Cornet players who travel want an instrument they can practise and perform on without carrying a full-size case. We need a pocket cornet in B-flat: three valves, full air column, normal fingering, coiled small enough for hand luggage. The left hand holds it, the right hand works the valves, and players bring their own cornet mouthpieces as well as using ours.

It lives with warm wet breath, sweaty hands and knocks in a bag. Condensed water must be let out by one finger between phrases. Anything that moves must come apart by hand for cleaning.

The maker is a small band-instrument works. It cannot draw tapered tube, and its bender needs a centre-line radius of at least 1.4 tube diameters.

| Item | Target or limit |
|---|---|
| Yearly volume | 600 |
| Size with mouthpiece, slides home | at most 270 x 150 x 120 mm |
| Mass, complete | at most 1.1 kg |
| Open notes, resonances 2 to 8 | within 20 cents of the B-flat series at A = 440 Hz |
| Valves one, two, three | lower each of those notes by 2, 1 and 3 semitones, within 20 cents |
| Tuning | at least 50 cents downward, slide still held |
| Finger force on a valve | 1 to 3 N over the stroke |
| Hand load on any part worked by hand | 40 N without damage |
| Blowing pressure | 0.1 bar without a leak that the player notices |
| Mouthpiece fit | cornet shank, taper 1:20 on diameter, 8.5 mm tip |
| Works cost | at most €420 each |
| Special tooling | at most €15,000 in all |

**Design reasoning**

**What B-flat asks of the tube**

1. The second resonance is 233 Hz. With warm breath at 346 m/s the effective length is 346 / 233 = 1.485 m. A semitone is 5.95% of that, so the loops should add about 182, 88 and 281 mm for two, one and three semitones.

2. I build loops of 180, 87 and 284 mm. The third is long on purpose. Valves used together always come out sharp: one and three need 33.5%, or 497 mm, and get 464 mm. The extra 3 mm helps there and makes the third valve flat alone. Another 4 mm would help more, but would put the third valve outside its 20 cents. Drawing the third slide 33 / 2 = 16.5 mm makes up the rest.

3. The open centre line is about 1,327 mm, with the mouthpiece cup and the flare making up the effective length. The pitch remains an estimate until one is played.

**Coiling it into 270 mm**

4. A single fold, with three passes, would be 1,327 / 3 = 442 mm long. The air therefore goes round more often: mouthpipe, leadpipe bow, main slide, inlet bow, a small fold beside the valves, the three valves from third to first, then the branch round and back to the bell.

5. A full-size bell of 120 mm loses. The bell's axis lies 63.5 mm above the lowest tube, so it would reach 123.5 mm against the 120 mm limit. The bell is about 84 mm over its rim and reaches 105 mm.

6. The second slide stands straight out from its casing and reaches 84 mm. A third slide built that way adds (284 - 87) / 2 = 98.5 mm of height and fails at about 183 mm. The third slide therefore turns along the body through two cast elbows and spreads from 17 to 45 mm between legs. The first slide turns along the other side.

**Valves that seal and return**

7. The valves are pistons of 16.97 mm in 17 mm bores, a play of 0.03 mm that oil can seal. Ports and passages are 11 mm. The stroke is 16 mm.

8. The pistons are machined from solid nickel silver. A shell with brazed liners would be lighter, but its liners need bends far under the bender's limit, and 1,800 pistons a year would need brazing. Each solid passage is two straight bores meeting at a knee. The pistons stay bare: 8 microns of nickel would take 16 of the 30 microns of play.

9. Solid pistons make each moving group 67 to 72 g by estimate, so the spring must lift about 0.7 N before it returns anything. A 0.6 mm stainless wire, 12 mm mean diameter and 11 coils give 70,000 x 0.6⁴ / (8 x 12³ x 11) = 0.06 N/mm. Preloaded by 32 mm, it gives 1.9 N at rest and 2.9 N down. A narrower spring of 9.4 mm and 13 coils has 0.105 N/mm: from 2.0 N at rest it would reach 3.7 N, over the 3 N limit.

10. A 2.5 mm square key in each piston runs in a 2.6 mm slot along the casing, so the ports cannot turn out of line. Felts on the stem's collar and under the button set both ends of the stroke.

**Tapers without tapered tube**

11. Drawn tapers would need mandrels the works does not have, and buying them eats the tooling budget. All bent bows are plain C260 tube. Up to the last bow, the bore widens in straight turned pieces: 8.5 to 10 mm in the mouthpipe, 10 to 11.5 mm in the lead ferrule, 11.5 to 14.8 mm in the branch ferrule.

12. The last bow must both bend and widen, so it is cast in one piece. The bell is spun from one C260 disc, 0.5 mm thick, and its edge is rolled over a 2 mm wire. A seamed stem would add a brazed seam and hand hammering to every bell.

**Slides and water**

13. Legs of 12.52 mm run in tubes honed to 12.55 mm and are held by grease. The main slide's legs stand 53 mm deep. Fifty cents needs 43.5 mm of path, or 22 mm of draw, which leaves 31 mm engaged.

14. The water key sits at the foot of the leadpipe's bow, the low point when the mouthpipe is level or dips. A sprung lever presses a cork on a nipple. Its pivot screw comes out by hand, as the valves, slides and mouthpiece do: it has an 8 mm knurled head with an M3 thread right under it. 40 N at the rim makes 40 x 4 / 2.4 mm³ = 67 MPa there; an M1.6 thread at the tip would take 40 x 4 / 0.27 mm³ = 593 MPa. Whether the screw works loose must be tested.

**Making 600 a year**

- Caps, stems, ferrules, mouthpiece, casings: turned from C360, which cuts cleanly. Casings are then ported, slotted and honed.
- Buttons: turned from 6082-T6 aluminium bar and sent out for anodising.
- Bows and wide crooks: bent C260 tube. The tightest is the 16 mm rear branch at 23.5 mm radius, or 1.47 diameters.
- Elbows, narrow crooks, bell bow, slide brace, lever, saddle: lost-wax cast in CC754S. Elbows have 1.05 mm walls and straight ends for the sockets. One narrow crook serves three places, which saves two dies.
- Slide tubes: drawn C260, sawn, except the third slide's outer tubes, which are turned from C360 with their beads. Outer tubes are honed after soldering, because heat moves them.
- Finish: nickel outside, silver on the mouthpiece, buttons anodised, sliding faces masked.
- Bought: tube, bar, sheet, brass and spring wire, felt and cork sheet, thread locker, retaining compound. No catalogue component is needed.

**Order of assembly**

1. Silver-braze casings, knuckles, spacers and every tube and elbow that sits on a port. No soft solder goes on before this.
2. Soft-solder braces, first-slide tubes and the bell with its branch. The bell group starts 5 mm beside its place and slides into the exit elbow's socket.
3. Add the third slide's elbows and tubes, the slide brace, the inlet group and the leadpipe group with hook and water key mounts.
4. Hone the outer tubes, then solder each slide with its legs standing in its own pair, so they end up parallel.
5. Hone the casings; polish, mask and plate the body; lap pistons to casings.
6. Fit bottom caps, springs, pistons with keys, stems and felts, then top caps and buttons, with grease on the buttons' threads.
7. Fit water key, slides, shank and mouthpiece.

**Check against the brief**

| Target | Verdict |
|---|---|
| 270 x 150 x 120 mm | Met: about 242 x 136 x 105 mm |
| 1.1 kg | To be tested: estimated 1.09 kg with plating and solder, only 1% under, so a finished cornet must be weighed. Solid pistons are part of the price. The buttons are anodised 6082-T6 aluminium, with threads greased against sweat: brass ones would add 3 x 1.4 cm³ x 5.8 g/cm³ = 24 g and miss at 1.11 kg |
| Open notes | To be tested; estimated -6 to +15 cents |
| Valve intervals | To be tested: estimated means are 204, 102 and 313 cents, and the third valve is 17 cents flat on the fourth resonance, so its notes must be measured. A loop of 288 mm would be 1,200 x log2(1,773 / 1,769) = 4 cents flatter and miss at 21 |
| Tuning 50 cents | Met: 22 mm of draw, 31 mm still engaged |
| 1 to 3 N | To be tested: 1.9 to 2.9 N with the cornet on its side and, less 0.7 N of weight, 1.2 to 2.2 N with valves upright. Free, the springs are 61.5 / 12 = 5.1 diameters long, just under the 5.2 where bowing starts, so rubbing must be tested, and the force too: wire 0.01 mm over size adds 7%, or 0.2 N, and would pass 3 N, so it must be bought or sorted closer than that |
| 40 N hand load | To be tested. At the button's edge, 40 x 8 / 2.7 mm³ = 118 MPa in the root of the M4 stud; the buttons' aluminium yields at about 250 MPa. Pushed sideways, the stem's own stud takes 40 x 40 / 2.7 mm³ = 593 MPa unless its shoulder helps, and C360 yields near 300 MPa: if it bends in the test, it needs a thicker stud or a closer guide in the cap |
| 0.1 bar | To be tested; depends on lapping and oil |
| Mouthpiece fit | Met: an 8.5 mm tip enters the 1:20 socket by 21 mm |
| €420 works cost | Not costed, and must be before release. Served by shared castings and turned joints |
| €15,000 tooling | Not costed: ten casting dies, six bending formers and the bell's chuck must be quoted first. Served by plain tube and bored tapers |
| Breath, sweat and knocks in a bag | To be tested: nickel and a wired rim help, but nothing shows what a drop does to 0.5 mm tube |
| Left hand's hold | Not shown: finger room round the casings must be tried |

Weak spots still open:

- A hard finger squeezes the felt and carries the ports past their line. How far must be measured, and may call for firmer felt.
- With the valves upright, water runs on into the main crook, and the player must tip the bell down to drain it. The buyer hasn't yet said whether that will do between phrases; if not, the crook needs its own water key.
- The fold passes the second casing with 17.2 - 10 - 6.75 = 0.45 mm, so it needs a jig.

**10 g, 3 cents, 0.1 N and a thumb screw**

The mass, the third valve and the valve springs keep inside their limits by no more than that, and the pivot screw may work loose. The first cornet must be weighed, played and measured for all four before release.

design.py (build123d, millimetres) builds the pieces and their assembly, and ends with product, the parts list, where each made piece names the folder of its shop programs. Its other words: bodies: what moves as one, the first standing still; joins: how the copies of a body hold; joints: a tree, each at 0 in the pose drawn; stops: copies that meet at the end of a range; springs: their two ends; order: each copy with the way it comes from, and how far; show: about six seconds of the product at work; comes_out: pulls right out; yearly: how many are made in a year; spec: the ratings, loads, sizes and flows of such a product. Part 1 of 2:

FILE: design.py
"""Pocket cornet in B-flat, lying on its right side: the bell points to +x, the buttons to -y."""
from functools import cache
from math import asin, atan, atan2, cos, degrees, hypot, radians, sin, tan

from build123d import *


# Tubing
TUBE, WALL, GAP = 12.5, 0.5, 0.05  # drawn tube; GAP is the play for solder
BORE, SLEEVE = TUBE - 2 * WALL, TUBE + 2 * WALL
LAP = 4  # depth of a soldered socket
CAST_WALL, SOCKET_WALL, ELBOW_BEND = 1.05, 0.7, 7.25  # bends too tight for the bender are cast, with a collar at each socket
BEAD_H, BEAD_W = 0.25, 1.4
THREAD_EASE = 0.1  # male threads are cut so much under size with a topping insert, to run free once both sides are plated

# Valves: depths count from the tops of the casings
PITCH, AXIS_Z, TOP_Y = 26, 36.5, 1.5
CASING_D, CASING_L, CASING_BORE, CAP_PITCH = 20, 101.5, 17, 0.5
STROKE, PLAY = 16, 0.03  # pistons and slide legs are lapped to this play
ENTRY_D, ENTRY_L = 18, 15  # the bore is eased above the piston
PORT_D, PORT_STEP, LEGS, LOW_PORT = 11, 10, 17, 70.5
FRONT, LEFT, REAR, RIGHT = 0, 90, 180, 270
VALVES = {  # depth of the low port; sides of the low port, high port, loop and key
    1: (LOW_PORT - PORT_STEP, FRONT, LEFT, RIGHT, REAR),
    2: (LOW_PORT, FRONT, REAR, LEFT, RIGHT),
    3: (LOW_PORT, REAR, RIGHT, LEFT, FRONT),
}
PISTON_TOP, NECK_D, LAND = 12, 6, 8  # the piston's body ends LAND past the centres of its last ports
KNEES, KNEE_IN = (4, 18, 32), 1.2  # where the halves of each passage meet: above the low port, and toward the inside of the bend
NECK_L = {n: valve[0] - LEGS - STROKE - LAND - PISTON_TOP for n, valve in VALVES.items()}
BODY_L, PISTON_L = LEGS + STROKE + 2 * LAND + 0.5, LOW_PORT + LAND + 0.5 - PISTON_TOP
KEY_W, KEY_L, KEY_DROP, KEY_TIP, SLOT_W, SLOT_TO = 2.5, 6, 6, 9, 2.6, 9.15  # a square key; its slot runs right through the casing
MARK_D, MARK_H, MARK_R, MARK_STEP = 1.5, 0.2, 6, 25  # one, two or three dots tell the pistons apart
CAP_R, SKIRT, BOSS_H, RELIEF = 11.25, 5, 4, 1.2
FELT_D, FELT_T = 12, 2
STEM_D = 6
STEM_THREAD, STEM_PITCH, STUD_L, STUD_RELIEF, TAP_DEPTH, STEM_HOLLOW = 4, 0.7, 5.2, 1.2, 7.5, 30
COLLAR_Z, STEM_L = PISTON_TOP - FELT_T, PISTON_TOP + BOSS_H + STROKE + FELT_T  # the collar carries the felt that stops the rise
BUTTON_AF, HEX_H, BUTTON_H = 16, 4.2, 6.5
SPRING_D, SPRING_WIRE, SPRING_COILS, PRELOAD = 12.6, 0.6, 11, 32  # 1.9 N at rest and 2.9 N down, of which the valve's weight takes 0.7
SEAT_D, CAP_SEAT, PISTON_SEAT, VENT_D, FOOT_BORE = 13.1, 4.5, 2.5, 4, 11
SPRING_L = CASING_L + CAP_SEAT - PISTON_TOP - PISTON_L + PISTON_SEAT
SPACER_D, SPACER_DEPTHS = 5, (18, 90)

# Slides: pushed home, the first, second and third loops add 180, 87 and 284 to the air column
FERRULE_L, CROOK_STRAIGHT = 10, 5.1  # a crook is straight for all that it enters its ferrule
THIRD_SPAN, THIRD_RISE, THIRD_DIP, THIRD_MOUTH, THIRD_TUBE, KNUCKLE_H = 45, 40.5, 8, -26, 39, 23
SECOND_MOUTH, CROOK_LEG, BOSS_D = 26, 6, 5
FIRST_DROP, FIRST_JOG, FIRST_TILT, FIRST_RUN, FIRST_TUBE = 23, 7, 10, 14, 36.5  # the first slide rises toward the player over the main crook
MAIN_SPAN, MAIN_MOUTH = 52, -46
MAIN_TUBE = 58
ENGAGE = {"main": MAIN_TUBE - LAP - 1, "first": FIRST_TUBE - LAP - 0.5, "second": SECOND_MOUTH - CASING_D / 2 - 0.5, "third": THIRD_TUBE - LAP - 0.5}  # the legs fill their tubes

# Leadpipe: x counts along it from the second valve
VENTURI_D, VENTURI_L, PIPE_D, PIPE_L, PIPE_COLLAR = 8.5, 24, 10, 67, 10  # the mouthpipe widens from its venturi to the leadpipe's bore
LEAD_D = 11  # the bow is a plain tube between two bored tapers
LEAD_SPIGOT = 8
LEAD_Y, LEAD_DROP, LEAD_SLANT = 10.3, 24, 6
LEAD_SPAN, LEAD_FALL, LEAD_FRONT, INLET_FRONT = 78, 5.5, 73, 58
FOLD_DROP, FOLD_RUN = 17.2, 12.5  # the fold beside the valves brings the air column to B-flat
MOUTH_X, MOUTHPIECE_L, TIP_D, TAPER, THROAT = -122, 58, 8.5, 1 / 20, 3.7  # cornet mouthpiece shank, 1:20
SHANK_AT, SHANK_L, SHANK_D, COLLAR_D, COLLAR_L = 37, 31.5, 10.8, 12, 10
RECEIVER_D, RECEIVER_L = 12, 42
SPIGOT_D, SPIGOT_L, SOCKET_L, WEDGE, STAND_OFF = 10.4, 15, 18, 0.02, 2  # a taper wedges before its shoulder can seat
STUD_D, SPOT = 3.8, 0.6
HOOK_T, HOOK_W, HOOK_FROM, HOOK_TO, HOOK_RUN, HOOK_R, HOOK_TURN, HOOK_TIP = 2, 7, 54, 33, 13, 7.5, 160, 11
HOOK_SUNK, GROOVE_D = 0.7, 12  # the hook's tail is hollowed to lie on the pipe
NOSE_L, NOSE_W = 6, 2

# Branch and bell
REAR_D, REAR_WALL, TAPER_L = 16, 0.6, 36  # the bows of the branch are plain tubes, and it widens in the long ferrule between them
BRANCH_RISE, BRANCH_TOP, BRANCH_LOW, BRANCH_FRONT, BRANCH_REAR = 18.5, 40, 89, 84.5, -77.5
REAR_BEND, BRANCH_JOINT, RING_AT = 23.5, 9, 28
EXIT_TURN, EXIT_RUN, EXIT_BEND = 38, 11, 9
BELL_X, BELL_Y, BELL_RISE, BELL_SLANT = -41, 14, 27, 2
BOW_BEND, BOW_D, RING_D = 32, 17, 17.6
FLARE = [(9.7, 0), (10.8, 33), (12.2, 59), (14.3, 84), (16.4, 103), (18.7, 117), (22, 131), (26.3, 142.5), (32, 151.5), (39.5, 158.5)]
RIM_WIRE = 2

# Braces and water key
FOOT_T, FOOT_L, FOOT_W, POST_D, BARREL_D = 1, 12, 8.5, 4.2, 6
FLANGE_D, WAIST_D, LEAD_BRACE_DROP = 9, 5, 7
SLIDE_BRACE_X = -14
KEY_ANGLE, NIPPLE_ANGLE, PIVOT_H, PIVOT_D = 30, 22, 6, 2.2  # the drain is at the foot of the bow, the low point when the mouthpipe is level or dips, as in playing
SCREW_THREAD, SCREW_PITCH, SCREW_RELIEF, SCREW_BOSS, HEAD_D, HEAD_H, KNURLS = 3, 0.5, 0.6, 1, 8, 3, 16  # the pivot screw is turned by hand and tightens under its head
NIPPLE_D, NIPPLE_H, DRAIN_D, CORK_D, CORK_T = 4.5, 2.5, 3, 8, 2
FORK, EAR_T, FLOOR, FLOOR_L, BLADE_H, TAIL_L = 8, 2.4, 4.5, 12, 4, 20
HUB_R, CUP_D, CUP_H, CORK_SUNK, SQUEEZE, PAD_D = 3, 10, 2.4, 1, 0.3, 9
COIL_R, COIL_WIRE, COIL_TURNS, COIL_PITCH, COIL_TILT, COIL_FREE = 2.5, 1, 2.5, 1.05, 16, -18  # it takes 3.1 N on the pad to lift the cork
KEY_LIFT = degrees(atan(FLOOR / FLOOR_L) - asin(BLADE_H / 2 / hypot(FLOOR, FLOOR_L)))

# Frames in which the groups lie
LOOP_Y = TOP_Y + LOW_PORT - LEGS / 2
VALVE = {n: Pos((n - 2) * PITCH, TOP_Y, AXIS_Z) * Rot(90, 0, 0) for n in VALVES}
SIDE = Pos(0, LEAD_Y, AXIS_Z - LEAD_DROP) * Rot(0, 0, -LEAD_SLANT)
LEAD = SIDE * Rot(-degrees(atan(LEAD_FALL / LEAD_SPAN)), 0, 0)
LEAD_WIDE = hypot(LEAD_SPAN, LEAD_FALL)
LEAD_BEND = LEAD_WIDE / 2
ALONG_X = Plane.YZ.location
MOUTH = LEAD * Pos(MOUTH_X, 0, 0) * ALONG_X
FIRST = Pos(-PITCH, LOOP_Y - PORT_STEP + FIRST_JOG, AXIS_Z - FIRST_DROP) * Rot(0, FIRST_TILT, 0)  # between the corners of the first elbows
SLIDE = {  # at the mouths of the outer tubes: z is the way out, x runs from leg to leg
    "main": SIDE * Pos(MAIN_MOUTH, LEAD_SPAN - MAIN_SPAN / 2, -LEAD_FALL) * ALONG_X * Rot(180, 0, 0),
    "first": FIRST * Pos(-FIRST_RUN - FIRST_TUBE, 0, 0) * ALONG_X * Rot(0, 180, 0),
    "second": Pos(0, LOOP_Y, AXIS_Z + SECOND_MOUTH) * Rot(0, 0, -90),
    "third": Pos(THIRD_MOUTH, LOOP_Y, AXIS_Z + THIRD_RISE) * ALONG_X * Rot(180, 0, 0),
}
SPAN = {"main": MAIN_SPAN, "first": LEGS, "second": LEGS, "third": THIRD_SPAN}
BRANCH = Pos(0, 0, AXIS_Z + BRANCH_RISE)
EXIT_Y = TOP_Y + LOW_PORT - 2 * PORT_STEP
EXIT = BRANCH * Pos(-PITCH, EXIT_Y, 0) * Rot(0, 0, 90 - EXIT_TURN)
REAR_CORNER = (BRANCH * Pos(BRANCH_REAR, BRANCH_LOW, 0)).position
BELL_AXIS = Axis((BELL_X, BELL_Y, AXIS_Z + BELL_RISE), (cos(radians(BELL_SLANT)), sin(radians(BELL_SLANT)), 0))
BOW = Plane(BELL_AXIS.position, BELL_AXIS.direction, BELL_AXIS.direction.cross(REAR_CORNER - BELL_AXIS.position))
BOW_BACK, BOW_WIDE, _ = BOW.to_local_coords(REAR_CORNER)
RING = BOW.location * Pos(BOW_BACK, BOW_WIDE - RING_AT, 0) * Rot(90, 0, 0)
KEY_BEND = LEAD * Pos(LEAD_FRONT - LEAD_BEND, LEAD_WIDE - LEAD_BEND, 0) * Rot(0, 0, -KEY_ANGLE)
PIVOT_R = LEAD_BEND + LEAD_D / 2 + PIVOT_H
PIVOT = KEY_BEND * Pos(0, PIVOT_R, 0)
DRAIN = Pos(0, -PIVOT_R, 0) * Rot(0, 0, NIPPLE_ANGLE) * Pos(0, LEAD_BEND, 0) * Rot(-90, 0, 0)  # from the pivot
SEAT_H = LEAD_D / 2 + NIPPLE_H
UP = (Align.CENTER, Align.CENTER, Align.MIN)

# Centre lines: corners, and the radius of their bends
THIRD_RUN, THIRD_JOG = PITCH - THIRD_MOUTH - THIRD_TUBE, (THIRD_SPAN - LEGS) / 2
EXIT_JOG = (EXIT_Y - BRANCH_TOP) / sin(radians(EXIT_TURN))
EXIT_END = -PITCH + EXIT_JOG * cos(radians(EXIT_TURN)) + EXIT_RUN
COPE_FROM, FIRST_COPE = 7.3, 2.8  # a coped tube is cut off this far from the casing's axis; the slanted first elbow runs on this far past its port
PIPE_AT, MAIN_TO = SHANK_AT + SHANK_L + SOCKET_L, MAIN_MOUTH + MAIN_TUBE - LAP
THIRD_SLOPE = atan(THIRD_DIP / THIRD_JOG)
FIRST_PORT = Pos(-PITCH, LOOP_Y - PORT_STEP, AXIS_Z)
FIRST_LEG = (FIRST_PORT * Pos(0, 0, 1 - CASING_D / 2)).position - FIRST.position
FIRST_WAY = Vector(-1, 0, 0).rotate(Axis.Y, FIRST_TILT)
FIRST_ELBOW = Plane(FIRST.position, FIRST_WAY, FIRST_WAY.cross(FIRST_LEG))
UPPER_LEG = SIDE * Pos(0, LEAD_SPAN - MAIN_SPAN, -LEAD_FALL)
FOLD = Pos(PITCH, TOP_Y + LOW_PORT - PORT_STEP, AXIS_Z - FOLD_DROP) * Rot(0, 0, 180 - LEAD_SLANT)  # under the third casing's high port
INLET_END = (UPPER_LEG.inverse() * FOLD * Pos(FOLD_RUN + LAP, -LEGS, 0)).position
INLET = UPPER_LEG * Rot(degrees(atan2(INLET_END.Z, INLET_END.Y)), 0, 0)


def u_turn(start, apex, span, end):
    """A half circle, bent in one stroke"""
    return [(start, 0, 0), (apex, 0, 0), (apex, span, 0), (end, span, 0)], span / 2


def double_elbow(side):
    """Along the slide, across and down to the knuckle; the first two lie in its own plane."""
    across, down = side * hypot(THIRD_JOG, THIRD_DIP), Vector(0, 0, KNUCKLE_H + THIRD_DIP - THIRD_RISE).rotate(Axis.X, -side * degrees(THIRD_SLOPE))
    return [(-THIRD_RUN, across, 0), (0, across, 0), (0, 0, 0), down], ELBOW_BEND


ROUTES = {
    "leadpipe": u_turn(MOUTH_X + PIPE_AT + PIPE_L - LAP, LEAD_FRONT, LEAD_WIDE, MAIN_TO + LEAD_SPIGOT + 1),
    "main crook": u_turn(0, CROOK_STRAIGHT + MAIN_SPAN / 2, MAIN_SPAN, 0),
    "third crook": u_turn(0, CROOK_STRAIGHT + THIRD_SPAN / 2, THIRD_SPAN, 0),
    "small crook": u_turn(0, CROOK_LEG + LEGS / 2, LEGS, 0),
    "inlet bow": u_turn(MAIN_TO, INLET_FRONT, hypot(INLET_END.Y, INLET_END.Z), INLET_END.X),
    "front branch": u_turn(EXIT_END - LAP, BRANCH_FRONT, BRANCH_LOW - BRANCH_TOP, BRANCH_JOINT + TAPER_L / 2),
    "rear branch": ([(BRANCH_JOINT - TAPER_L / 2 - BRANCH_REAR, 0, 0), (0, 0, 0), RING.position - REAR_CORNER], REAR_BEND),
    "upper elbow": double_elbow(-1),
    "lower elbow": double_elbow(1),
    "first elbow": ([(FIRST_RUN, 0, 0), (0, 0, 0), FIRST_ELBOW.to_local_coords(FIRST.position + FIRST_LEG + FIRST_LEG.normalized() * FIRST_COPE)], ELBOW_BEND),
    "inlet elbow": ([(FOLD_RUN, 0, 0), (0, 0, 0), (0, FOLD_DROP - COPE_FROM, 0)], ELBOW_BEND),
    "exit elbow": ([Vector(0, -EXIT_JOG) + Vector(0, -EXIT_RUN).rotate(Axis.Z, EXIT_TURN), (0, -EXIT_JOG, 0), (0, 0, 0), (0, 0, COPE_FROM - BRANCH_RISE)], EXIT_BEND),
    "bell bow": ([(BOW_BACK, BOW_WIDE - RING_AT, 0), (BOW_BACK, 0, 0), (0, 0, 0)], BOW_BEND),
}


def bead(r, z):
    return [(r, z), (r, z + BEAD_W, 1.1)]


def beads(r, z):
    return bead(r, z) + bead(r, z + BEAD_W + 0.4)


def cap_rim():
    return [(CAP_R - 0.4, -SKIRT), *bead(CAP_R - BEAD_H, 0.2 - SKIRT), (CAP_R - BEAD_H, -0.8), (CAP_R, -0.5), (CAP_R, 1.2)]


CAP_THREAD = [(CASING_D / 2, -SKIRT), (CASING_D / 2, -RELIEF), (CASING_D / 2 + 0.1, -RELIEF), (CASING_D / 2 + 0.1, 0)]
SOCKET_R, SLEEVE_R, PISTON_R = (TUBE + GAP) / 2, SLEEVE / 2, (CASING_BORE - PLAY) / 2
TIP_R, ENTER, KNUCKLE_L = TIP_D / 2, MOUTHPIECE_L - SHANK_AT, KNUCKLE_H - COPE_FROM
PIN_R, SCREW_L, PIN_L = (PIVOT_D - GAP) / 2, EAR_T + SCREW_BOSS, FORK + 2 * EAR_T + SCREW_BOSS


def ringed_tube(length):
    return [(SLEEVE_R - 0.2, 0), (SLEEVE_R, 0.2), *beads(SLEEVE_R, length - 3.5), (SLEEVE_R, length)]


def taper(small, large, length, wall=WALL):
    """A bore that widens from one tube's bore to the next's, between the sockets for the two."""
    return [((small + GAP) / 2, -LAP), ((small + GAP) / 2, 0), (small / 2 - WALL, 0), (large / 2 - wall, length), ((large + GAP) / 2, length), ((large + GAP) / 2, length + LAP)]


def stud(d=STEM_THREAD, pitch=STEM_PITCH, length=STUD_L, relief=STUD_RELIEF):
    """A thread with its relief, below z = 0."""
    root = d / 2 - 0.7 * pitch
    return [(root, -length), (d / 2, d / 2 - root - length), (d / 2, -relief), (root, -relief), (root, 0)]


def piston_outline(n):
    """The first piston's ports lie higher: its neck is short, and a hollow foot reaches down to the spring."""
    neck, foot, seat, foot_r = NECK_L[n], PISTON_L - NECK_L[n] - BODY_L, PISTON_SEAT - PISTON_L, SEAT_D / 2 + 0.9
    outside = [(PISTON_R - 0.3, foot - PISTON_L), (PISTON_R, foot + 0.3 - PISTON_L), (PISTON_R, -neck - 0.3), (PISTON_R - 0.3, -neck), (NECK_D / 2, -neck), (NECK_D / 2, 0)]
    inside = [(SEAT_D / 2 + 0.6, -PISTON_L), (SEAT_D / 2, 1 - PISTON_L), (SEAT_D / 2, seat)]
    if foot:
        outside, inside = [(foot_r, -PISTON_L), (foot_r, foot - PISTON_L), *outside], [*inside, (FOOT_BORE / 2, seat), (FOOT_BORE / 2, seat + foot)]
    return outside, [*inside, (0, seat + foot), (0, 0)]


def ball_stud(foot, neck_r, ball_r, top):
    low = top - ball_r - (ball_r**2 - neck_r**2) ** 0.5
    return [*foot, (neck_r, low), (ball_r, top - ball_r, ball_r), (0, top, ball_r)], [(0, 0)]


# Turned pieces, outside and inside, as (r, z); a third number is the radius of the arc that ends there, hollow if negative
TURNED = {
    "mouthpiece": (
        [(10.4, 0), (12.5, 2.1, 2.1), (12.1, 3, 1.2), (9.3, 4.4, -5), (7.4, 12.4), (5.7, 14, 2), (5.7, 14.8), (4.6, 16.8, -2), (4.6, 17.6), (5.4, 19.2, -2),
         (5.4, 21.6, 1.6), (4.4, 23.4, -2.2), (4.4, 24), (4.95, 24.8), (4.95, MOUTHPIECE_L - 28), (TIP_R, MOUTHPIECE_L)],
        [(9.4, 0), (8.2, 1.2, -1.2), (4.6, 14, 24), (2.5, 18, -14), (THROAT / 2, 18.4), (THROAT / 2, 28), (2.2, 28.2), (2.2, 37), (2.5, 37.2), (3.8, MOUTHPIECE_L)],
    ),  # the deep cornet cup and the backbore are tuned to this bore
    "shank": (
        [(COLLAR_D / 2 - 0.4, 0), *bead(COLLAR_D / 2, 0.4), *bead(COLLAR_D / 2, COLLAR_L - 2), (SHANK_D / 2, COLLAR_L + 0.2), (SHANK_D / 2, SHANK_L - STAND_OFF - 0.5),
         ((SPIGOT_D + STAND_OFF * TAPER) / 2, SHANK_L - STAND_OFF), (SPIGOT_D / 2 - SPIGOT_L * TAPER / 2, SHANK_L + SPIGOT_L)],
        [(TIP_R + (ENTER * TAPER - WEDGE) / 2, 0), (TIP_R - 0.05, ENTER + (0.1 - WEDGE) / TAPER), (TIP_R - 0.05, SHANK_L + SPIGOT_L)],
    ),
    "receiver": (
        [(RECEIVER_D / 2 - 0.2, 0), *beads(RECEIVER_D / 2, 0.3), *bead(RECEIVER_D / 2, 5), *bead(RECEIVER_D / 2, RECEIVER_L - 2), (RECEIVER_D / 2, RECEIVER_L)],
        [((SPIGOT_D - WEDGE) / 2, 0), ((SPIGOT_D - WEDGE - SOCKET_L * TAPER) / 2, SOCKET_L), ((PIPE_D + GAP) / 2, SOCKET_L), ((PIPE_D + GAP) / 2, RECEIVER_L)],
    ),
    "mouthpipe": (
        [(PIPE_D / 2, 0), (PIPE_D / 2, RECEIVER_L - SOCKET_L), (LEAD_D / 2, PIPE_L - PIPE_COLLAR - 0.5), (RECEIVER_D / 2, PIPE_L - PIPE_COLLAR), (RECEIVER_D / 2, PIPE_L)],
        [(VENTURI_D / 2, 0), (VENTURI_D / 2, VENTURI_L), *taper(PIPE_D, LEAD_D, PIPE_L - LAP)[3:]],
    ),
    "lead ferrule": (
        [(SLEEVE_R, -LAP), (SLEEVE_R, 1), (TUBE / 2, 1), (TUBE / 2, LEAD_SPIGOT + 1)],
        taper(LEAD_D, TUBE, LEAD_SPIGOT + 1)[:4],
    ),
    "lug": ball_stud([(STUD_D / 2, 0)], STUD_D / 2, 2.8, 7),
    "knob": ball_stud([(BOSS_D / 2, 0), (BOSS_D / 2, 1.2), (1.6, 2.6, -2)], 1.6, 2.4, 8),
    "casing": (
        [(CASING_D / 2 - 0.4, -CASING_L), (CASING_D / 2, 0.4 - CASING_L), (CASING_D / 2, -0.4), (CASING_D / 2 - 0.4, 0)],
        [(CASING_BORE / 2, -CASING_L), (CASING_BORE / 2, -ENTRY_L - 1), (ENTRY_D / 2, -ENTRY_L), (ENTRY_D / 2, 0)],
    ),
    **{f"piston {n}": piston_outline(n) for n in VALVES},
    "stem": (
        [*stud(), (STEM_D / 2, 0), (STEM_D / 2, COLLAR_Z - 1.2), (FELT_D / 2, COLLAR_Z - 1.2), (FELT_D / 2, COLLAR_Z), (STEM_D / 2, COLLAR_Z), (STEM_D / 2, STEM_L)],
        [(0, -STUD_L), (0, STEM_L)],
    ),
    "button": ([*stud(), (8.6, 0), (9.4, 0.4), (9.4, HEX_H - 0.3), (7.8, HEX_H), (7.8, BUTTON_H - 0.5), (7.3, BUTTON_H, 0.5)], [(0, -STUD_L), (0, BUTTON_H)]),

    "top cap": ([*cap_rim(), (10.6, 1.7, 0.8), (5.8, 2.8), (4.6, BOSS_H, 1.2)], [*CAP_THREAD, (3.6, 0), (3.6, BOSS_H)]),
    "bottom cap": (
        [*cap_rim(), (10.6, 1.7, 0.8), (SEAT_D / 2 + 1, 1.9), (SEAT_D / 2 + 1, CAP_SEAT + 0.2), (SEAT_D / 2, CAP_SEAT + 1.2, 1)],
        [*CAP_THREAD, (SEAT_D / 2, 0), (SEAT_D / 2, CAP_SEAT), (VENT_D / 2, CAP_SEAT), (VENT_D / 2, CAP_SEAT + 1.2)],
    ),
    "ferrule": (ringed_tube(FERRULE_L), [(SOCKET_R, 0), (SOCKET_R, FERRULE_L)]),
    "third tube": (ringed_tube(THIRD_TUBE), [(SOCKET_R, 0), (SOCKET_R, THIRD_TUBE)]),
    "third knuckle": ([*ringed_tube(KNUCKLE_L), (TUBE / 2, KNUCKLE_L), (TUBE / 2, KNUCKLE_L + LAP)], [(BORE / 2, 0), (BORE / 2, KNUCKLE_L + LAP)]),

    "branch ferrule": (
        [(SLEEVE_R, -LAP), (SLEEVE_R, 0), *beads((SLEEVE_R + REAR_D / 2 + WALL) / 2, TAPER_L / 2 - 1.6), (REAR_D / 2 + WALL, TAPER_L), (REAR_D / 2 + WALL, TAPER_L + LAP)],
        taper(TUBE, REAR_D, TAPER_L, REAR_WALL),
    ),
    "pivot screw": (
        [(PIN_R - 0.3, -PIN_L), (PIN_R, 0.3 - PIN_L), (PIN_R, -SCREW_L), *stud(SCREW_THREAD, SCREW_PITCH, SCREW_L, SCREW_RELIEF), (HEAD_D / 2, 0), (HEAD_D / 2, HEAD_H)],
        [(0, -PIN_L), (0, HEAD_H)],
    ),
    "bell ring": ([(RING_D / 2, -LAP), *beads(RING_D / 2, -1.6), (RING_D / 2, LAP)], [(0, -LAP), (0, LAP)]),
}


def section(name):
    """The half section of a turned piece."""
    outside, inside = TURNED[name]
    with BuildSketch(Plane.XZ) as sketch:
        with BuildLine():
            for side in (outside, inside):
                for a, b in zip(side, side[1:]):
                    RadiusArc(a[:2], b[:2], -b[2]) if len(b) == 3 else Line(a[:2], b)
            Line(outside[0], inside[0])
            Line(outside[-1][:2], inside[-1][:2])
        make_face()
    return sketch.sketch


def bends(name):
    """For each corner of a route: where its bend starts and ends, the way in and the way out."""
    corners, radius = [Vector(p) for p in ROUTES[name][0]], ROUTES[name][1]
    for a, b, c in zip(corners, corners[1:], corners[2:]):
        u, v = (b - a).normalized(), (c - b).normalized()
        cut = radius * tan(radians(u.get_angle(v) / 2))
        yield b - u * cut, b + v * cut, u, v


def centre_line(name):
    corners = ROUTES[name][0]
    with BuildLine() as line:
        here = Vector(corners[0])
        for start, end, way_in, _ in bends(name):
            if start != here:
                Line(here, start)
            here = TangentArc(start, end, tangent=way_in) @ 1
        Line(here, corners[-1])
    return line.wire()


def ends(name):
    """A plane on each end of a tube, facing into it."""
    corners = [Vector(p) for p in ROUTES[name][0]]
    return [Plane(a, z_dir=b - a) for a, b in (corners[:2], corners[:-3:-1])]


def tube(name, d, wall=None):
    with BuildPart() as part:
        with BuildSketch(ends(name)[0]):
            Circle(d / 2)
            if wall:
                Circle(d / 2 - wall, mode=Mode.SUBTRACT)
        sweep(path=centre_line(name))
    return part.part


def cope(place, d=CASING_D):
    """Cuts the saddle for a tube whose axis is the z of place."""
    with Locations(place):
        Cylinder(d / 2, 2 * CASING_D, mode=Mode.SUBTRACT)


def drill(place, d, depth):
    """Drills along the z of place, to a point of 118 degrees."""
    with Locations(place):
        Cylinder(d / 2, depth, align=UP, mode=Mode.SUBTRACT)
    with Locations(place * Pos(0, 0, depth)):
        Cone(d / 2, 0, d / 2 / tan(radians(59)), align=UP, mode=Mode.SUBTRACT)


def radial(side, depth):
    """On a valve's axis, with z pointing out to that side."""
    return Pos(0, 0, -depth) * Rot(0, 0, side) * Rot(0, 90, 0)


def ports(n):
    """Side and depth of the low port, the high port and the loop's two ports."""
    depth, low, high, loop, _ = VALVES[n]
    return [(low, depth), (high, depth - PORT_STEP), (loop, depth), (loop, depth - LEGS)]


def passages(n):
    """Knee and mouths of a piston's passages: straight on, into the loop, out of the loop."""
    low, high, loop_low, loop_high = [(radial(side, depth - PISTON_TOP) * Pos(0, 0, PISTON_R)).position for side, depth in ports(n)]
    up = Vector(0, 0, STROKE)
    mouths = [(low, high), (low + up, loop_low + up), (high + up, loop_high + up)]
    inward = [Vector(a.X + b.X, a.Y + b.Y, 0) / hypot(PISTON_R, PISTON_R) for a, b in mouths]
    return [(Vector(0, 0, low.Z + knee) + way * KNEE_IN, pair) for knee, way, pair in zip(KNEES, inward, mouths)]


def key_seat(n):
    """The middle of the keyseat's floor; x runs down the piston."""
    return radial(VALVES[n][4], NECK_L[n] + KEY_DROP) * Pos(0, 0, KEY_TIP - KEY_W)


def marks(n):
    return [Rot(0, 0, VALVES[n][4] + k * MARK_STEP) * Pos(MARK_R, 0, -NECK_L[n]) * Rot(180, 0, 0) for k in range(n)]


def make_turned(name):
    with BuildPart() as part:
        revolve(section(name), Axis.Z)
    return part.part


def make_casing(n):
    with BuildPart() as casing:
        revolve(section("casing"), Axis.Z)
        with Locations(*[radial(*port) for port in ports(n)]):
            Cylinder(PORT_D / 2, CASING_D, align=UP, mode=Mode.SUBTRACT)
        with Locations(Rot(0, 0, VALVES[n][4])):
            Box(SLOT_TO, SLOT_W, CASING_L, align=(Align.MIN, Align.CENTER, Align.MAX), mode=Mode.SUBTRACT)
    return casing.part


def make_piston(n):
    with BuildPart() as piston:
        revolve(section(f"piston {n}"), Axis.Z)
        drill(Rot(180, 0, 0), STEM_THREAD, STUD_L + 1)
        drill(Rot(180, 0, 0), STEM_THREAD - STEM_PITCH, NECK_L[n])
        with BuildSketch(Plane(key_seat(n))):
            SlotCenterToCenter(KEY_L, KEY_W + GAP)
        extrude(amount=KEY_W, mode=Mode.SUBTRACT)
        for knee, mouths in passages(n):
            with Locations(*[Plane(knee, z_dir=mouth - knee) for mouth in mouths]):
                Cylinder(PORT_D / 2, CASING_BORE, align=UP, mode=Mode.SUBTRACT)
            with Locations(knee):
                Sphere(PORT_D / 2 - 0.01, mode=Mode.SUBTRACT)
        for place in marks(n):
            drill(place, MARK_D, MARK_H)
    return piston.part


def make_guide_key():
    with BuildPart() as key:
        Box(KEY_W, KEY_W, KEY_L)
    return key.part


def make_stem():
    with BuildPart() as stem:
        revolve(section("stem"), Axis.Z)
        for d, depth in ((STEM_THREAD, STUD_L + 1), (STEM_THREAD - STEM_PITCH, STEM_HOLLOW)):
            drill(Pos(0, 0, STEM_L) * Rot(180, 0, 0), d, depth)
    return stem.part


def make_button():
    with BuildPart() as button:
        revolve(section("button"), Axis.Z)
        with BuildSketch():
            RegularPolygon(BUTTON_AF / 2, 6, major_radius=False)
        extrude(amount=BUTTON_H, both=True, mode=Mode.INTERSECT)
    return button.part


def make_ring(d, bore, length):
    with BuildPart() as ring:
        with BuildSketch():
            Circle(d / 2)
            if bore:
                Circle(bore / 2, mode=Mode.SUBTRACT)
        extrude(amount=length)
    return ring.part


INNER = {slide: length + (FERRULE_L / 2 if slide in ("main", "third") else LAP) for slide, length in ENGAGE.items()}
INNER_R, LEAD_IN = SOCKET_R - PLAY / 2, (0.2, 1)
OUTER = {"upper main tube": MAIN_TUBE, "lower main tube": MAIN_TUBE + LEAD_SPIGOT - LAP, "first tube": FIRST_TUBE, "second tube": SECOND_MOUTH - COPE_FROM}


def make_inner_tube(slide):
    """Drawn tube, lapped to size, with a lead-in at its free end."""
    with BuildPart() as inner:
        add(make_ring(2 * INNER_R, BORE, INNER[slide]))
        with BuildSketch(Plane.XZ):
            Polygon((INNER_R - LEAD_IN[0], 0), (INNER_R, 0), (INNER_R, LEAD_IN[1]), align=None)
        revolve(axis=Axis.Z, mode=Mode.SUBTRACT)
    return inner.part


def make_outer_tube(name):
    """Drawn tube, honed once it is soldered in place."""
    return make_ring(SLEEVE, 2 * SOCKET_R, OUTER[name])


def make_link_tube():
    """Hidden in the butt joint of an elbow"""
    return make_ring(TUBE, BORE, 2 * LAP)


POSTS = {  # diameter, bore, and the tubes that it is coped to: diameter and place of each
    "valve knuckle": (TUBE, PORT_D, [(CASING_D, Rot(90, 0, 0)), (CASING_D, Pos(0, 0, PITCH) * Rot(90, 0, 0))]),
    "spacer": (SPACER_D, 0, [(CASING_D, Rot(90, 0, 0)), (CASING_D, Pos(0, 0, PITCH) * Rot(90, 0, 0))]),
    "branch post": (SPACER_D, 0, [(CASING_D, Rot(90, 0, 0)), (REAR_D, Pos(0, 0, BRANCH_RISE) * Rot(0, 90, 0))]),
    "nipple": (NIPPLE_D, DRAIN_D, [(LEAD_D, Rot(0, 90, 0))]),
}


def make_post(name):
    d, bore, tubes = POSTS[name]
    with BuildPart() as post:
        add(make_ring(d, bore, tubes[1][1].position.Z if tubes[1:] else SEAT_H))
        for across, place in tubes:
            cope(place, across)
    return post.part


COPES = {  # the casing's axis, seen from a piece that is brazed over one of its ports
    "second tube": Pos(0, 0, -COPE_FROM) * Rot(90, 0, 0),
    "third knuckle": Pos(0, 0, -COPE_FROM) * Rot(90, 0, 0),
    "inlet elbow": Pos(0, FOLD_DROP, 0) * Rot(0, LEAD_SLANT, 0),
    "first elbow": FIRST_ELBOW.location.inverse() * FIRST_PORT * Rot(90, 0, 0),
    "exit elbow": Pos(0, 0, -BRANCH_RISE) * Rot(0, 0, EXIT_TURN - 90) * Rot(90, 0, 0),
}


def make_port_tube(name):
    with BuildPart() as part:
        add(make_outer_tube(name) if name in OUTER else make_turned(name))
        cope(COPES[name])
    return part.part


BENT = {  # diameter and wall
    "leadpipe": (LEAD_D, WALL), "rear branch": (REAR_D, REAR_WALL), **dict.fromkeys(("main crook", "third crook", "inlet bow", "front branch"), (TUBE, WALL)),
}
LEAD_DRAIN = LEAD.inverse() * PIVOT * DRAIN


def make_bent(name):
    with BuildPart() as part:
        add(tube(name, *BENT[name]))
        if name == "leadpipe":
            drill(LEAD_DRAIN, DRAIN_D, LEAD_D)
    return part.part


ELBOWS = ("upper elbow", "lower elbow", "first elbow", "inlet elbow", "exit elbow", "small crook")
KNOB_SEAT = Pos(CROOK_LEG + LEGS / 2, LEGS / 2, SLEEVE_R)  # the crook in the fold is the same casting, without a knob


def elbow_blank(name, wall=CAST_WALL):
    with BuildPart() as blank:
        add(tube(name, SLEEVE, wall))
        for end in sockets(name):
            add(end * make_ring(TUBE + 2 * SOCKET_WALL, TUBE, LAP + 1))
        if name == "small crook":
            with Locations(KNOB_SEAT * Pos(0, 0, -0.9)):
                Cylinder(BOSS_D / 2, 1.2, align=UP)
    return blank.part


def sockets(name):
    return ends(name)[: 1 if name in COPES else 2]


def make_elbow(name):
    with BuildPart() as elbow:
        add(elbow_blank(name))
        for end in sockets(name):
            drill(end.location, TUBE + GAP, LAP)
        if name in COPES:
            cope(COPES[name])
    return elbow.part


def make_shank():
    with BuildPart() as shank:
        revolve(section("shank"), Axis.Z)
        with Locations(*LUG_SEATS):
            Cylinder((STUD_D + GAP) / 2, 2 * SPOT, align=UP, mode=Mode.SUBTRACT)
    return shank.part


LUG_SEATS = [radial(side, -COLLAR_L / 2) * Pos(0, 0, COLLAR_D / 2 - SPOT) for side in (FRONT, REAR)]


def bow_body(less=0):
    """The taper of the bell bow, so much under its outside."""
    line, steps = centre_line("bell bow"), 12
    grow = FLARE[0][0] + WALL - BOW_D / 2
    with BuildPart() as body:
        for i in range(steps + 1):
            with BuildSketch(Plane(line @ (i / steps), x_dir=(0, 0, 1), z_dir=line % (i / steps))):
                Circle(BOW_D / 2 - less + grow * i / steps)
        loft()
    return body.part


BOW_RING, BOW_SPIGOT_D = ends("bell bow")[0].location, 2 * FLARE[0][0] - GAP


def bow_core(prints=0):
    """The bow's bore, run on through its ring and its spigot."""
    small, large = [2 * (r - CAST_WALL) for r in (BOW_D / 2, FLARE[0][0] + WALL)]
    return bow_body(CAST_WALL) + BOW_RING * Rot(180, 0, 0) * make_ring(small, 0, LAP + prints) + ALONG_X * make_ring(large, 0, LAP + prints)


def bow_blank(spigot):
    return bow_body() + BOW_RING * make_turned("bell ring") + ALONG_X * make_ring(spigot, 0, LAP)


def make_bell_bow():
    """Cast in one piece with its ring; its spigot laps into the bell, and the joint is dressed flush"""
    with BuildPart() as bow:
        add(bow_blank(BOW_SPIGOT_D))
        add(bow_core(), mode=Mode.SUBTRACT)
        drill(BOW_RING * Pos(0, 0, -LAP), REAR_D + GAP, LAP)
    return bow.part


@cache
def flare(offset=0):
    """The bell's wall, from the bow to the rim; offset 0 is its inside."""
    inside = Edge.make_spline([Vector(p) for p in FLARE])
    spots = [inside.param_at_point(p) for p in FLARE[1:-1]]
    normals = [Vector(1, 0), *[inside.tangent_at(t).rotate(Axis.Z, -90) for t in (*spots, 1)]]
    return Edge.make_spline([Vector(p) + n * offset for p, n in zip(FLARE, normals)])


RIM_WAY = flare() % 1
RIM_OUT = RIM_WAY.rotate(Axis.Z, -90)
RIM_CENTRE = flare() @ 1 + RIM_OUT * (WALL + RIM_WIRE / 2 + 0.02)
RIM_ROLL = 270
RIM_FLANGE = 0.94 * radians(RIM_ROLL) * (RIM_WIRE + WALL) / 2


def make_bell(rolled=True):
    """With its rim rolled back over the wire, or still flat."""
    with BuildPart() as bell:
        with BuildSketch(Plane.XZ):
            with BuildLine():
                walls = [flare(), flare(WALL)]
                add(walls)
                radii = [(wall @ 1 - RIM_CENTRE).length for wall in walls]
                if rolled:
                    start = degrees(atan2(-RIM_OUT.Y, -RIM_OUT.X))
                    lips = [CenterArc(RIM_CENTRE, r, start, -RIM_ROLL) for r in radii]
                else:
                    lips = [Line(wall @ 1, wall @ 1 + RIM_WAY * RIM_FLANGE) for wall in walls]
                Line(walls[0] @ 0, walls[1] @ 0)
                Line(lips[0] @ 1, lips[1] @ 1)
            make_face()
        revolve(axis=Axis.Z)
    return bell.part


def make_rim_wire():
    with BuildPart() as wire:
        Torus(RIM_CENTRE.X, RIM_WIRE / 2)
    return wire.part


def bell_seat(z):
    """Axis, radius and taper of the bell, z along it."""
    before, after = [flare(WALL).find_intersection_points(Axis((0, z + dz, 0), (1, 0, 0)))[0].X for dz in (-FOOT_L / 3, FOOT_L / 3)]
    return BELL_AXIS, (before + after) / 2, (after - before) / FOOT_L * 1.5


def side_seat(across, fall, d):
    return Axis.X.located(SIDE * Pos(0, across, -fall)), d / 2, 0


def brace(start, first, seat):
    """A post from start, on the axis of the first tube, square onto the axis of the second: its own plane, and its two feet."""
    axis = seat[0]
    end = axis.position + axis.direction * axis.direction.dot(start - axis.position)
    post = (end - start).normalized()
    own = Plane(start, x_dir=axis.direction.cross(post) if seat[2] else axis.direction, z_dir=post).location
    feet = []
    for point, out, (line, r, taper) in ((start, post, first), (end, -post, seat)):
        square = line.direction.cross(out).cross(line.direction).normalized()
        slip = line.direction * r * out.dot(line.direction) / out.dot(square)
        feet.append((own.inverse() * Plane(point + slip, x_dir=square, z_dir=line.direction).location, r, taper))
    return own, feet


def casing_brace(n, y, seat):
    return brace(Vector(VALVE[n].position.X, y, AXIS_Z), (Axis.Y, CASING_D / 2, 0), seat)


def bell_brace(n):
    z = (VALVE[n].position.X - BELL_X) / BELL_AXIS.direction.X
    return casing_brace(n, BELL_Y + z * BELL_AXIS.direction.Y, bell_seat(z))


def lead_brace(n):
    y = LEAD_Y - VALVE[n].position.X * tan(radians(LEAD_SLANT)) + LEAD_BRACE_DROP
    return casing_brace(n, y, side_seat(0, 0, RECEIVER_D))


def main_brace(n, across):
    y = LEAD_Y - VALVE[n].position.X * tan(radians(LEAD_SLANT)) + across / cos(radians(LEAD_SLANT))
    return casing_brace(n, y, side_seat(across, LEAD_FALL, SLEEVE))


BRACES = {"lead brace": lead_brace(1), "main brace": main_brace(1, LEAD_SPAN), "rear bell brace": bell_brace(1), "front bell brace": bell_brace(3)}
SLIDE_BRACE = brace(Vector(SLIDE_BRACE_X, LOOP_Y - THIRD_SPAN / 2, AXIS_Z + THIRD_RISE), (Axis.X, SLEEVE_R, 0), bell_seat(SLIDE_BRACE_X - BELL_X + 1))


def crowns(feet):
    """Where a post meets its two tubes."""
    return [(place * Pos(r, 0, 0)).position.Z for place, r, _ in feet]


def saddles(name):
    """Place and diameter of the cutters that cope a brace; on the bell the cutter lies along the taper."""
    radii = [round(r + 0.2 * bool(taper), 1) if taper else r for _, r, taper in BRACES[name][1]]
    return [(place * Pos(r, 0, 0) * Rot(0, degrees(atan(taper)), 0) * Pos(-cut, 0, 0), 2 * cut) for (place, r, taper), cut in zip(BRACES[name][1], radii)]


def spool(name):
    """A waisted post between two flanges."""
    (low, high), r = [round(z, 1) for z in crowns(BRACES[name][1])], FLANGE_D / 2
    half = (high - low) / 2 - FOOT_T
    sag = min(r - WAIST_D / 2, half / 2.5)
    return [(r, low - 3), (r, low + FOOT_T), (r, high - FOOT_T, -round((half**2 + sag**2) / (2 * sag), 1)), (r, high + 3)], [(0, low - 3), (0, high + 3)]


TURNED |= {name: spool(name) for name in BRACES}


def make_brace(name):
    with BuildPart() as part:
        revolve(section(name), Axis.Z)
        for place, d in saddles(name):
            cope(place, d)
    return part.part


def seat_body(r, taper):
    """A short length of the tube that a foot lies on."""
    with BuildPart() as body:
        with BuildSketch(Plane.XZ):
            Polygon((0, -FOOT_L), (0, FOOT_L), (-r - taper * FOOT_L, FOOT_L), (-r + taper * FOOT_L, -FOOT_L), align=None)
        revolve(axis=Axis.Z)
    return body.part


def foot_outline(reach):
    with BuildPart() as prism:
        with BuildSketch(Plane.YZ):
            Ellipse(FOOT_W / 2, FOOT_L / 2)
        extrude(amount=reach)
    return prism.part


def make_slide_brace():
    """Barrel and oval feet in one casting"""
    feet = SLIDE_BRACE[1]
    low, high = crowns(feet)
    with BuildPart() as part:
        with BuildSketch(Plane.XZ):
            with BuildLine():
                r, clear = POST_D / 2, FOOT_T + 0.3
                ThreePointArc((r, low + clear), (BARREL_D / 2, (low + high) / 2), (r, high - clear))
                Polyline((r, high - clear), (r, high + 2), (0, high + 2), (0, low - 2), (r, low - 2), (r, low + clear))
            make_face()
        revolve(axis=Axis.Z)
        for place, r, taper in feet:
            add(place * (seat_body(r + FOOT_T, taper) & foot_outline(2 * r)))
        for place, r, taper in feet:
            add(place * seat_body(r, taper), mode=Mode.SUBTRACT)
    return part.part


HOOK_SEAT_R = LEAD_BEND + LEAD_D / 2 - HOOK_SUNK
HOOK = LEAD * Pos(LEAD_FRONT - LEAD_BEND, LEAD_BEND, 0) * Rot(0, 0, HOOK_TO) * Pos(0, -HOOK_SEAT_R, 0)
GROOVE_R = LEAD_BEND + (LEAD_D - GROOVE_D) / 2


def hook_nose():
    """The corners that are cut off an end of the strip, which lies toward -x."""
    with BuildSketch() as corners:
        with BuildLine():
            TangentArc((-NOSE_L, HOOK_W / 2), (0, NOSE_W / 2), tangent=(1, 0))
            Polyline((0, NOSE_W / 2), (1, NOSE_W / 2), (1, HOOK_W), (-NOSE_L, HOOK_W), (-NOSE_L, HOOK_W / 2))
        make_face()
        mirror(about=Plane.XZ)
    return corners.sketch

def make_hook():
    """Its tail lies on the leadpipe's bend; the origin is where it leaves it."""
    with BuildPart() as hook:
        with BuildLine() as middle:
            tail = JernArc((0, -HOOK_T / 2), (1, 0), HOOK_SEAT_R + HOOK_T / 2, HOOK_FROM - HOOK_TO)
            run = Line(tail @ 0, (-HOOK_RUN, -HOOK_T / 2))
            curl = JernArc(run @ 1, run % 1, HOOK_R + HOOK_T / 2, HOOK_TURN)
            tip = Line(curl @ 1, curl @ 1 + curl % 1 * HOOK_TIP)
        with BuildSketch(Plane(tail @ 1, x_dir=(0, 0, 1), z_dir=tail % 1)):
            Rectangle(HOOK_W, HOOK_T)
        sweep(path=middle.wire())
        for end in (tail, tip):
            with BuildSketch(Plane(end @ 1, x_dir=end % 1, z_dir=(end % 1).cross(Vector(0, 0, 1)))):
                add(hook_nose())
            extrude(amount=HOOK_T, both=True, mode=Mode.SUBTRACT)
        with Locations((0, HOOK_SEAT_R)):
            Torus(GROOVE_R, GROOVE_D / 2, mode=Mode.SUBTRACT)
    return hook.part


CORK = DRAIN * Pos(0, 0, SEAT_H - SQUEEZE)  # pressed onto the nipple when it is fitted, the cork keeps that seat
CUP = CORK * Pos(0, 0, CORK_T - CORK_SUNK)
SADDLE_FOOT = PIVOT_H + 2
COIL = Rot(0, 0, -COIL_TILT) * Pos(0, 0, COIL_WIRE / 2 + 0.2)

COIL_LEGS = [(drop - COIL_R * cos(radians(COIL_TILT))) / sin(radians(COIL_TILT)) for drop in (FLOOR - COIL_WIRE / 2, (BLADE_H + COIL_WIRE) / 2 + 2 * COIL_R * cos(radians(COIL_TILT)))]
COIL_HOOK, HOOK_BEND = FORK / 2 + 0.5, 1.3


def saddle_blank():
    with BuildPart() as saddle:
        with BuildSketch():
            Circle(HUB_R)
            Rectangle(2 * HUB_R, SADDLE_FOOT, align=(Align.CENTER, Align.MAX))
        extrude(amount=FORK / 2 + EAR_T, both=True)
        Box(2 * FLOOR, 2 * FLOOR, FORK, mode=Mode.SUBTRACT)
        with Locations((0, 0, FORK / 2 + EAR_T)):
            Cylinder(HUB_R - 0.2, SCREW_BOSS, align=UP)
        with Locations((-HUB_R, -FLOOR)):
            Box(HUB_R + FLOOR_L, SADDLE_FOOT - FLOOR, FORK + 2 * EAR_T, align=(Align.MIN, Align.MAX, Align.CENTER))
        with Locations((0, -PIVOT_R)):
            Torus(LEAD_BEND, LEAD_D / 2, mode=Mode.SUBTRACT)
    return saddle.part


def make_saddle():
    with BuildPart() as saddle:
        add(saddle_blank())
        Cylinder(PIVOT_D / 2, 2 * FORK, mode=Mode.SUBTRACT)
        Cylinder(SCREW_THREAD / 2, FORK, align=UP, mode=Mode.SUBTRACT)
    return saddle.part


def lever_blank():
    """The blade fills one half of the fork; the spring sits on the hub in the other."""
    with BuildPart() as lever:
        with BuildSketch():
            Circle(HUB_R - 0.5)
            for end in (Vector(TAIL_L, 0), (CUP * Pos(0, 0, CORK_SUNK + BLADE_H / 2 + 0.1)).position):
                with Locations(end / 2):
                    SlotCenterToCenter(end.length, BLADE_H, rotation=degrees(atan2(end.Y, end.X)))
        extrude(amount=0.1 - FORK / 2)
        Cylinder(COIL_R - COIL_WIRE / 2 - 0.2, FORK / 2 - 0.1, align=UP)
        with Locations(Pos(TAIL_L, HUB_R) * Rot(90, 0, 0)):
            Cylinder(PAD_D / 2, 2, align=UP)
        with Locations(CUP):
            Cylinder(CUP_D / 2, CUP_H, align=UP)
    return lever.part


def make_lever():
    with BuildPart() as lever:
        add(lever_blank())
        with Locations(CUP):
            Cylinder((CORK_D + GAP) / 2, 2 * CORK_SUNK, mode=Mode.SUBTRACT)
        Cylinder(PIVOT_D / 2, 2 * FORK, mode=Mode.SUBTRACT)
    return lever.part


def make_key_spring():
    """One leg lies on the saddle's floor, the other hooks under the lever's tail."""
    height = COIL_TURNS * COIL_PITCH
    with BuildPart() as spring:
        with Locations((0, 0, height / 2)):
            Cylinder(COIL_R + COIL_WIRE / 2 + 0.02, height + COIL_WIRE + 0.04)
            Cylinder(COIL_R - COIL_WIRE / 2 - 0.02, 2 * height, mode=Mode.SUBTRACT)
        with Locations(Plane((0, -COIL_R, height), z_dir=(1, 0, 0))):
            Cylinder(COIL_WIRE / 2, COIL_LEGS[0], align=UP)
        with BuildLine() as leg:
            FilletPolyline((0, COIL_R, 0), (COIL_LEGS[1], COIL_R, 0), (COIL_LEGS[1], COIL_R, -COIL_HOOK), radius=HOOK_BEND)
        with BuildSketch(Plane((0, COIL_R, 0), z_dir=(1, 0, 0))):
            Circle(COIL_WIRE / 2)
        sweep(path=leg.wire())
    return spring.part


def make_pivot_screw():
    with BuildPart() as screw:
        revolve(section("pivot screw"), Axis.Z)
        with PolarLocations(HEAD_D / 2, KNURLS):
            Cylinder(0.4, 3 * HEAD_H, mode=Mode.SUBTRACT)
    return screw.part


def legs(slide, z=0, flip=0):
    return [SLIDE[slide] * Pos(side * SPAN[slide] / 2, 0, z) * Rot(flip, 0, 0) for side in (-1, 1)]


def crook_place(slide, z):
    return SLIDE[slide] * Plane((-SPAN[slide] / 2, 0, z), x_dir=(0, 0, 1), z_dir=(0, 1, 0)).location


if __name__ == "__main__":
    felt, stem, button, key = make_ring(FELT_D, STEM_D, FELT_T), make_stem(), make_button(), make_guide_key()
    top_cap, bottom_cap, ferrule, lug, knob = map(make_turned, ("top cap", "bottom cap", "ferrule", "lug", "knob"))
    spring = make_ring(SPRING_D, SPRING_D - 2 * SPRING_WIRE, SPRING_L)
    knuckle, spacer, small_crook, link = make_post("valve knuckle"), make_post("spacer"), make_elbow("small crook"), make_link_tube()
    pistons = {n: VALVE[n] * Pos(0, 0, -PISTON_TOP) for n in VALVES}
    upright = Rot(0, 0, 90)
    assembly = Compound(children=[
        VALVE[1] * make_casing(1),  # First casing-1
        VALVE[2] * make_casing(2),  # Second casing-1
        VALVE[3] * make_casing(3),  # Third casing-1
        *[VALVE[n] * radial(*ports(n)[0]) * upright * knuckle for n in (1, 2)],  # Valve knuckle
        *[VALVE[n] * radial(FRONT, depth) * upright * spacer for n in (1, 2) for depth in SPACER_DEPTHS],  # Spacer
        pistons[1] * make_piston(1),  # First piston-1
        pistons[2] * make_piston(2),  # Second piston-1
        pistons[3] * make_piston(3),  # Third piston-1
        *[pistons[n] * key_seat(n) * Pos(0, 0, KEY_W / 2) * Rot(0, 90, 0) * key for n in VALVES],  # Guide key
        *[pistons[n] * stem for n in VALVES],  # Stem
        *[pistons[n] * Pos(0, 0, z) * felt for z in (COLLAR_Z, STEM_L - FELT_T) for n in VALVES],  # Felt
        *[pistons[n] * Pos(0, 0, STEM_L) * button for n in VALVES],  # Button
        *[VALVE[n] * top_cap for n in VALVES],  # Top cap
        *[VALVE[n] * Pos(0, 0, -CASING_L) * Rot(180, 0, 0) * bottom_cap for n in VALVES],  # Bottom cap
        *[VALVE[n] * Pos(0, 0, -CASING_L - CAP_SEAT) * spring for n in VALVES],  # Valve spring
        MOUTH * make_turned("mouthpiece"),  # Mouthpiece-1
        MOUTH * Pos(0, 0, SHANK_AT) * make_shank(),  # Shank-1
        *[MOUTH * Pos(0, 0, SHANK_AT) * seat * lug for seat in LUG_SEATS],  # Lug
        MOUTH * Pos(0, 0, SHANK_AT + SHANK_L) * make_turned("receiver"),  # Receiver-1
        MOUTH * Pos(0, 0, PIPE_AT) * make_turned("mouthpipe"),  # Mouthpipe-1
        LEAD * make_bent("leadpipe"),  # Leadpipe-1
        legs("main", -OUTER["lower main tube"] - 1)[1] * make_turned("lead ferrule"),  # Lead ferrule-1
        HOOK * make_hook(),  # Finger hook-1
        legs("main", flip=180)[0] * make_outer_tube("upper main tube"),  # Upper main tube-1
        legs("main", flip=180)[1] * make_outer_tube("lower main tube"),  # Lower main tube-1
        INLET * make_bent("inlet bow"),  # Inlet bow-1
        *[place * link for place in (FOLD * Pos(FOLD_RUN - LAP, 0, 0) * ALONG_X, *legs("first", -FIRST_TUBE - LAP), *legs("third", -THIRD_TUBE - LAP))],  # Link tube
        FOLD * Rot(90, 0, 0) * make_elbow("inlet elbow"),  # Inlet elbow-1
        *[leg * make_inner_tube("main") for leg in legs("main", -ENGAGE["main"])],  # Main inner tube
        *[leg * ferrule for leg in legs("main") + legs("third")],  # Ferrule
        crook_place("main", FERRULE_L / 2) * make_bent("main crook"),  # Main crook-1
        *[Pos(0, side * LEGS / 2, 0) * FIRST_ELBOW.location * make_elbow("first elbow") for side in (1, -1)],  # First elbow
        *[leg * make_outer_tube("first tube") for leg in legs("first", flip=180)],  # First tube
        *[leg * upright * make_port_tube("second tube") for leg in legs("second", -OUTER["second tube"])],  # Second tube
        *[leg * make_inner_tube("first") for leg in legs("first", -ENGAGE["first"])],  # First inner tube
        *[leg * make_inner_tube("second") for leg in legs("second", -ENGAGE["second"])],  # Short inner tube
        *[place * small_crook for place in (crook_place("first", 0), crook_place("second", 0), FOLD * Pos(FOLD_RUN, 0, 0) * Rot(180, 0, 0))],  # Small crook
        *[crook_place(slide, 0) * KNOB_SEAT * Pos(0, 0, 0.3) * knob for slide in ("first", "second")],  # Knob
        *[Pos(PITCH, LOOP_Y + side * LEGS / 2, AXIS_Z + COPE_FROM) * make_port_tube("third knuckle") for side in (-1, 1)],  # Third knuckle
        Pos(PITCH, LOOP_Y - LEGS / 2, AXIS_Z + THIRD_RISE - THIRD_DIP) * Rot(-degrees(THIRD_SLOPE), 0, 0) * make_elbow("upper elbow"),  # Upper elbow-1
        Pos(PITCH, LOOP_Y + LEGS / 2, AXIS_Z + THIRD_RISE - THIRD_DIP) * Rot(degrees(THIRD_SLOPE), 0, 0) * make_elbow("lower elbow"),  # Lower elbow-1
        *[leg * make_turned("third tube") for leg in legs("third", flip=180)],  # Third tube
        *[leg * make_inner_tube("third") for leg in legs("third", -ENGAGE["third"])],  # Third inner tube
        crook_place("third", FERRULE_L / 2) * make_bent("third crook"),  # Third crook-1
        EXIT * make_elbow("exit elbow"),  # Exit elbow-1
        BRANCH * Pos(0, BRANCH_TOP, 0) * make_bent("front branch"),  # Front branch-1
        BRANCH * Pos(BRANCH_JOINT + TAPER_L / 2, BRANCH_LOW, 0) * Rot(0, -90, 0) * make_turned("branch ferrule"),  # Branch ferrule-1
        Pos(REAR_CORNER) * make_bent("rear branch"),  # Rear branch-1
        Pos(-PITCH, BRANCH_LOW, AXIS_Z) * make_post("branch post"),  # Branch post-1
        BOW.location * make_bell_bow(),  # Bell bow-1
        BOW.location * ALONG_X * make_bell(),  # Bell-1
        BOW.location * ALONG_X * Pos(0, 0, RIM_CENTRE.Y) * make_rim_wire(),  # Rim wire-1
        *[lead_brace(n)[0] * make_brace("lead brace") for n in (1, 3)],  # Lead brace
        *[main_brace(*seat)[0] * make_brace("main brace") for seat in ((2, LEAD_SPAN - MAIN_SPAN), (1, LEAD_SPAN))],  # Main brace
        BRACES["rear bell brace"][0] * make_brace("rear bell brace"),  # Rear bell brace-1
        BRACES["front bell brace"][0] * make_brace("front bell brace"),  # Front bell brace-1
        SLIDE_BRACE[0] * make_slide_brace(),  # Slide brace-1
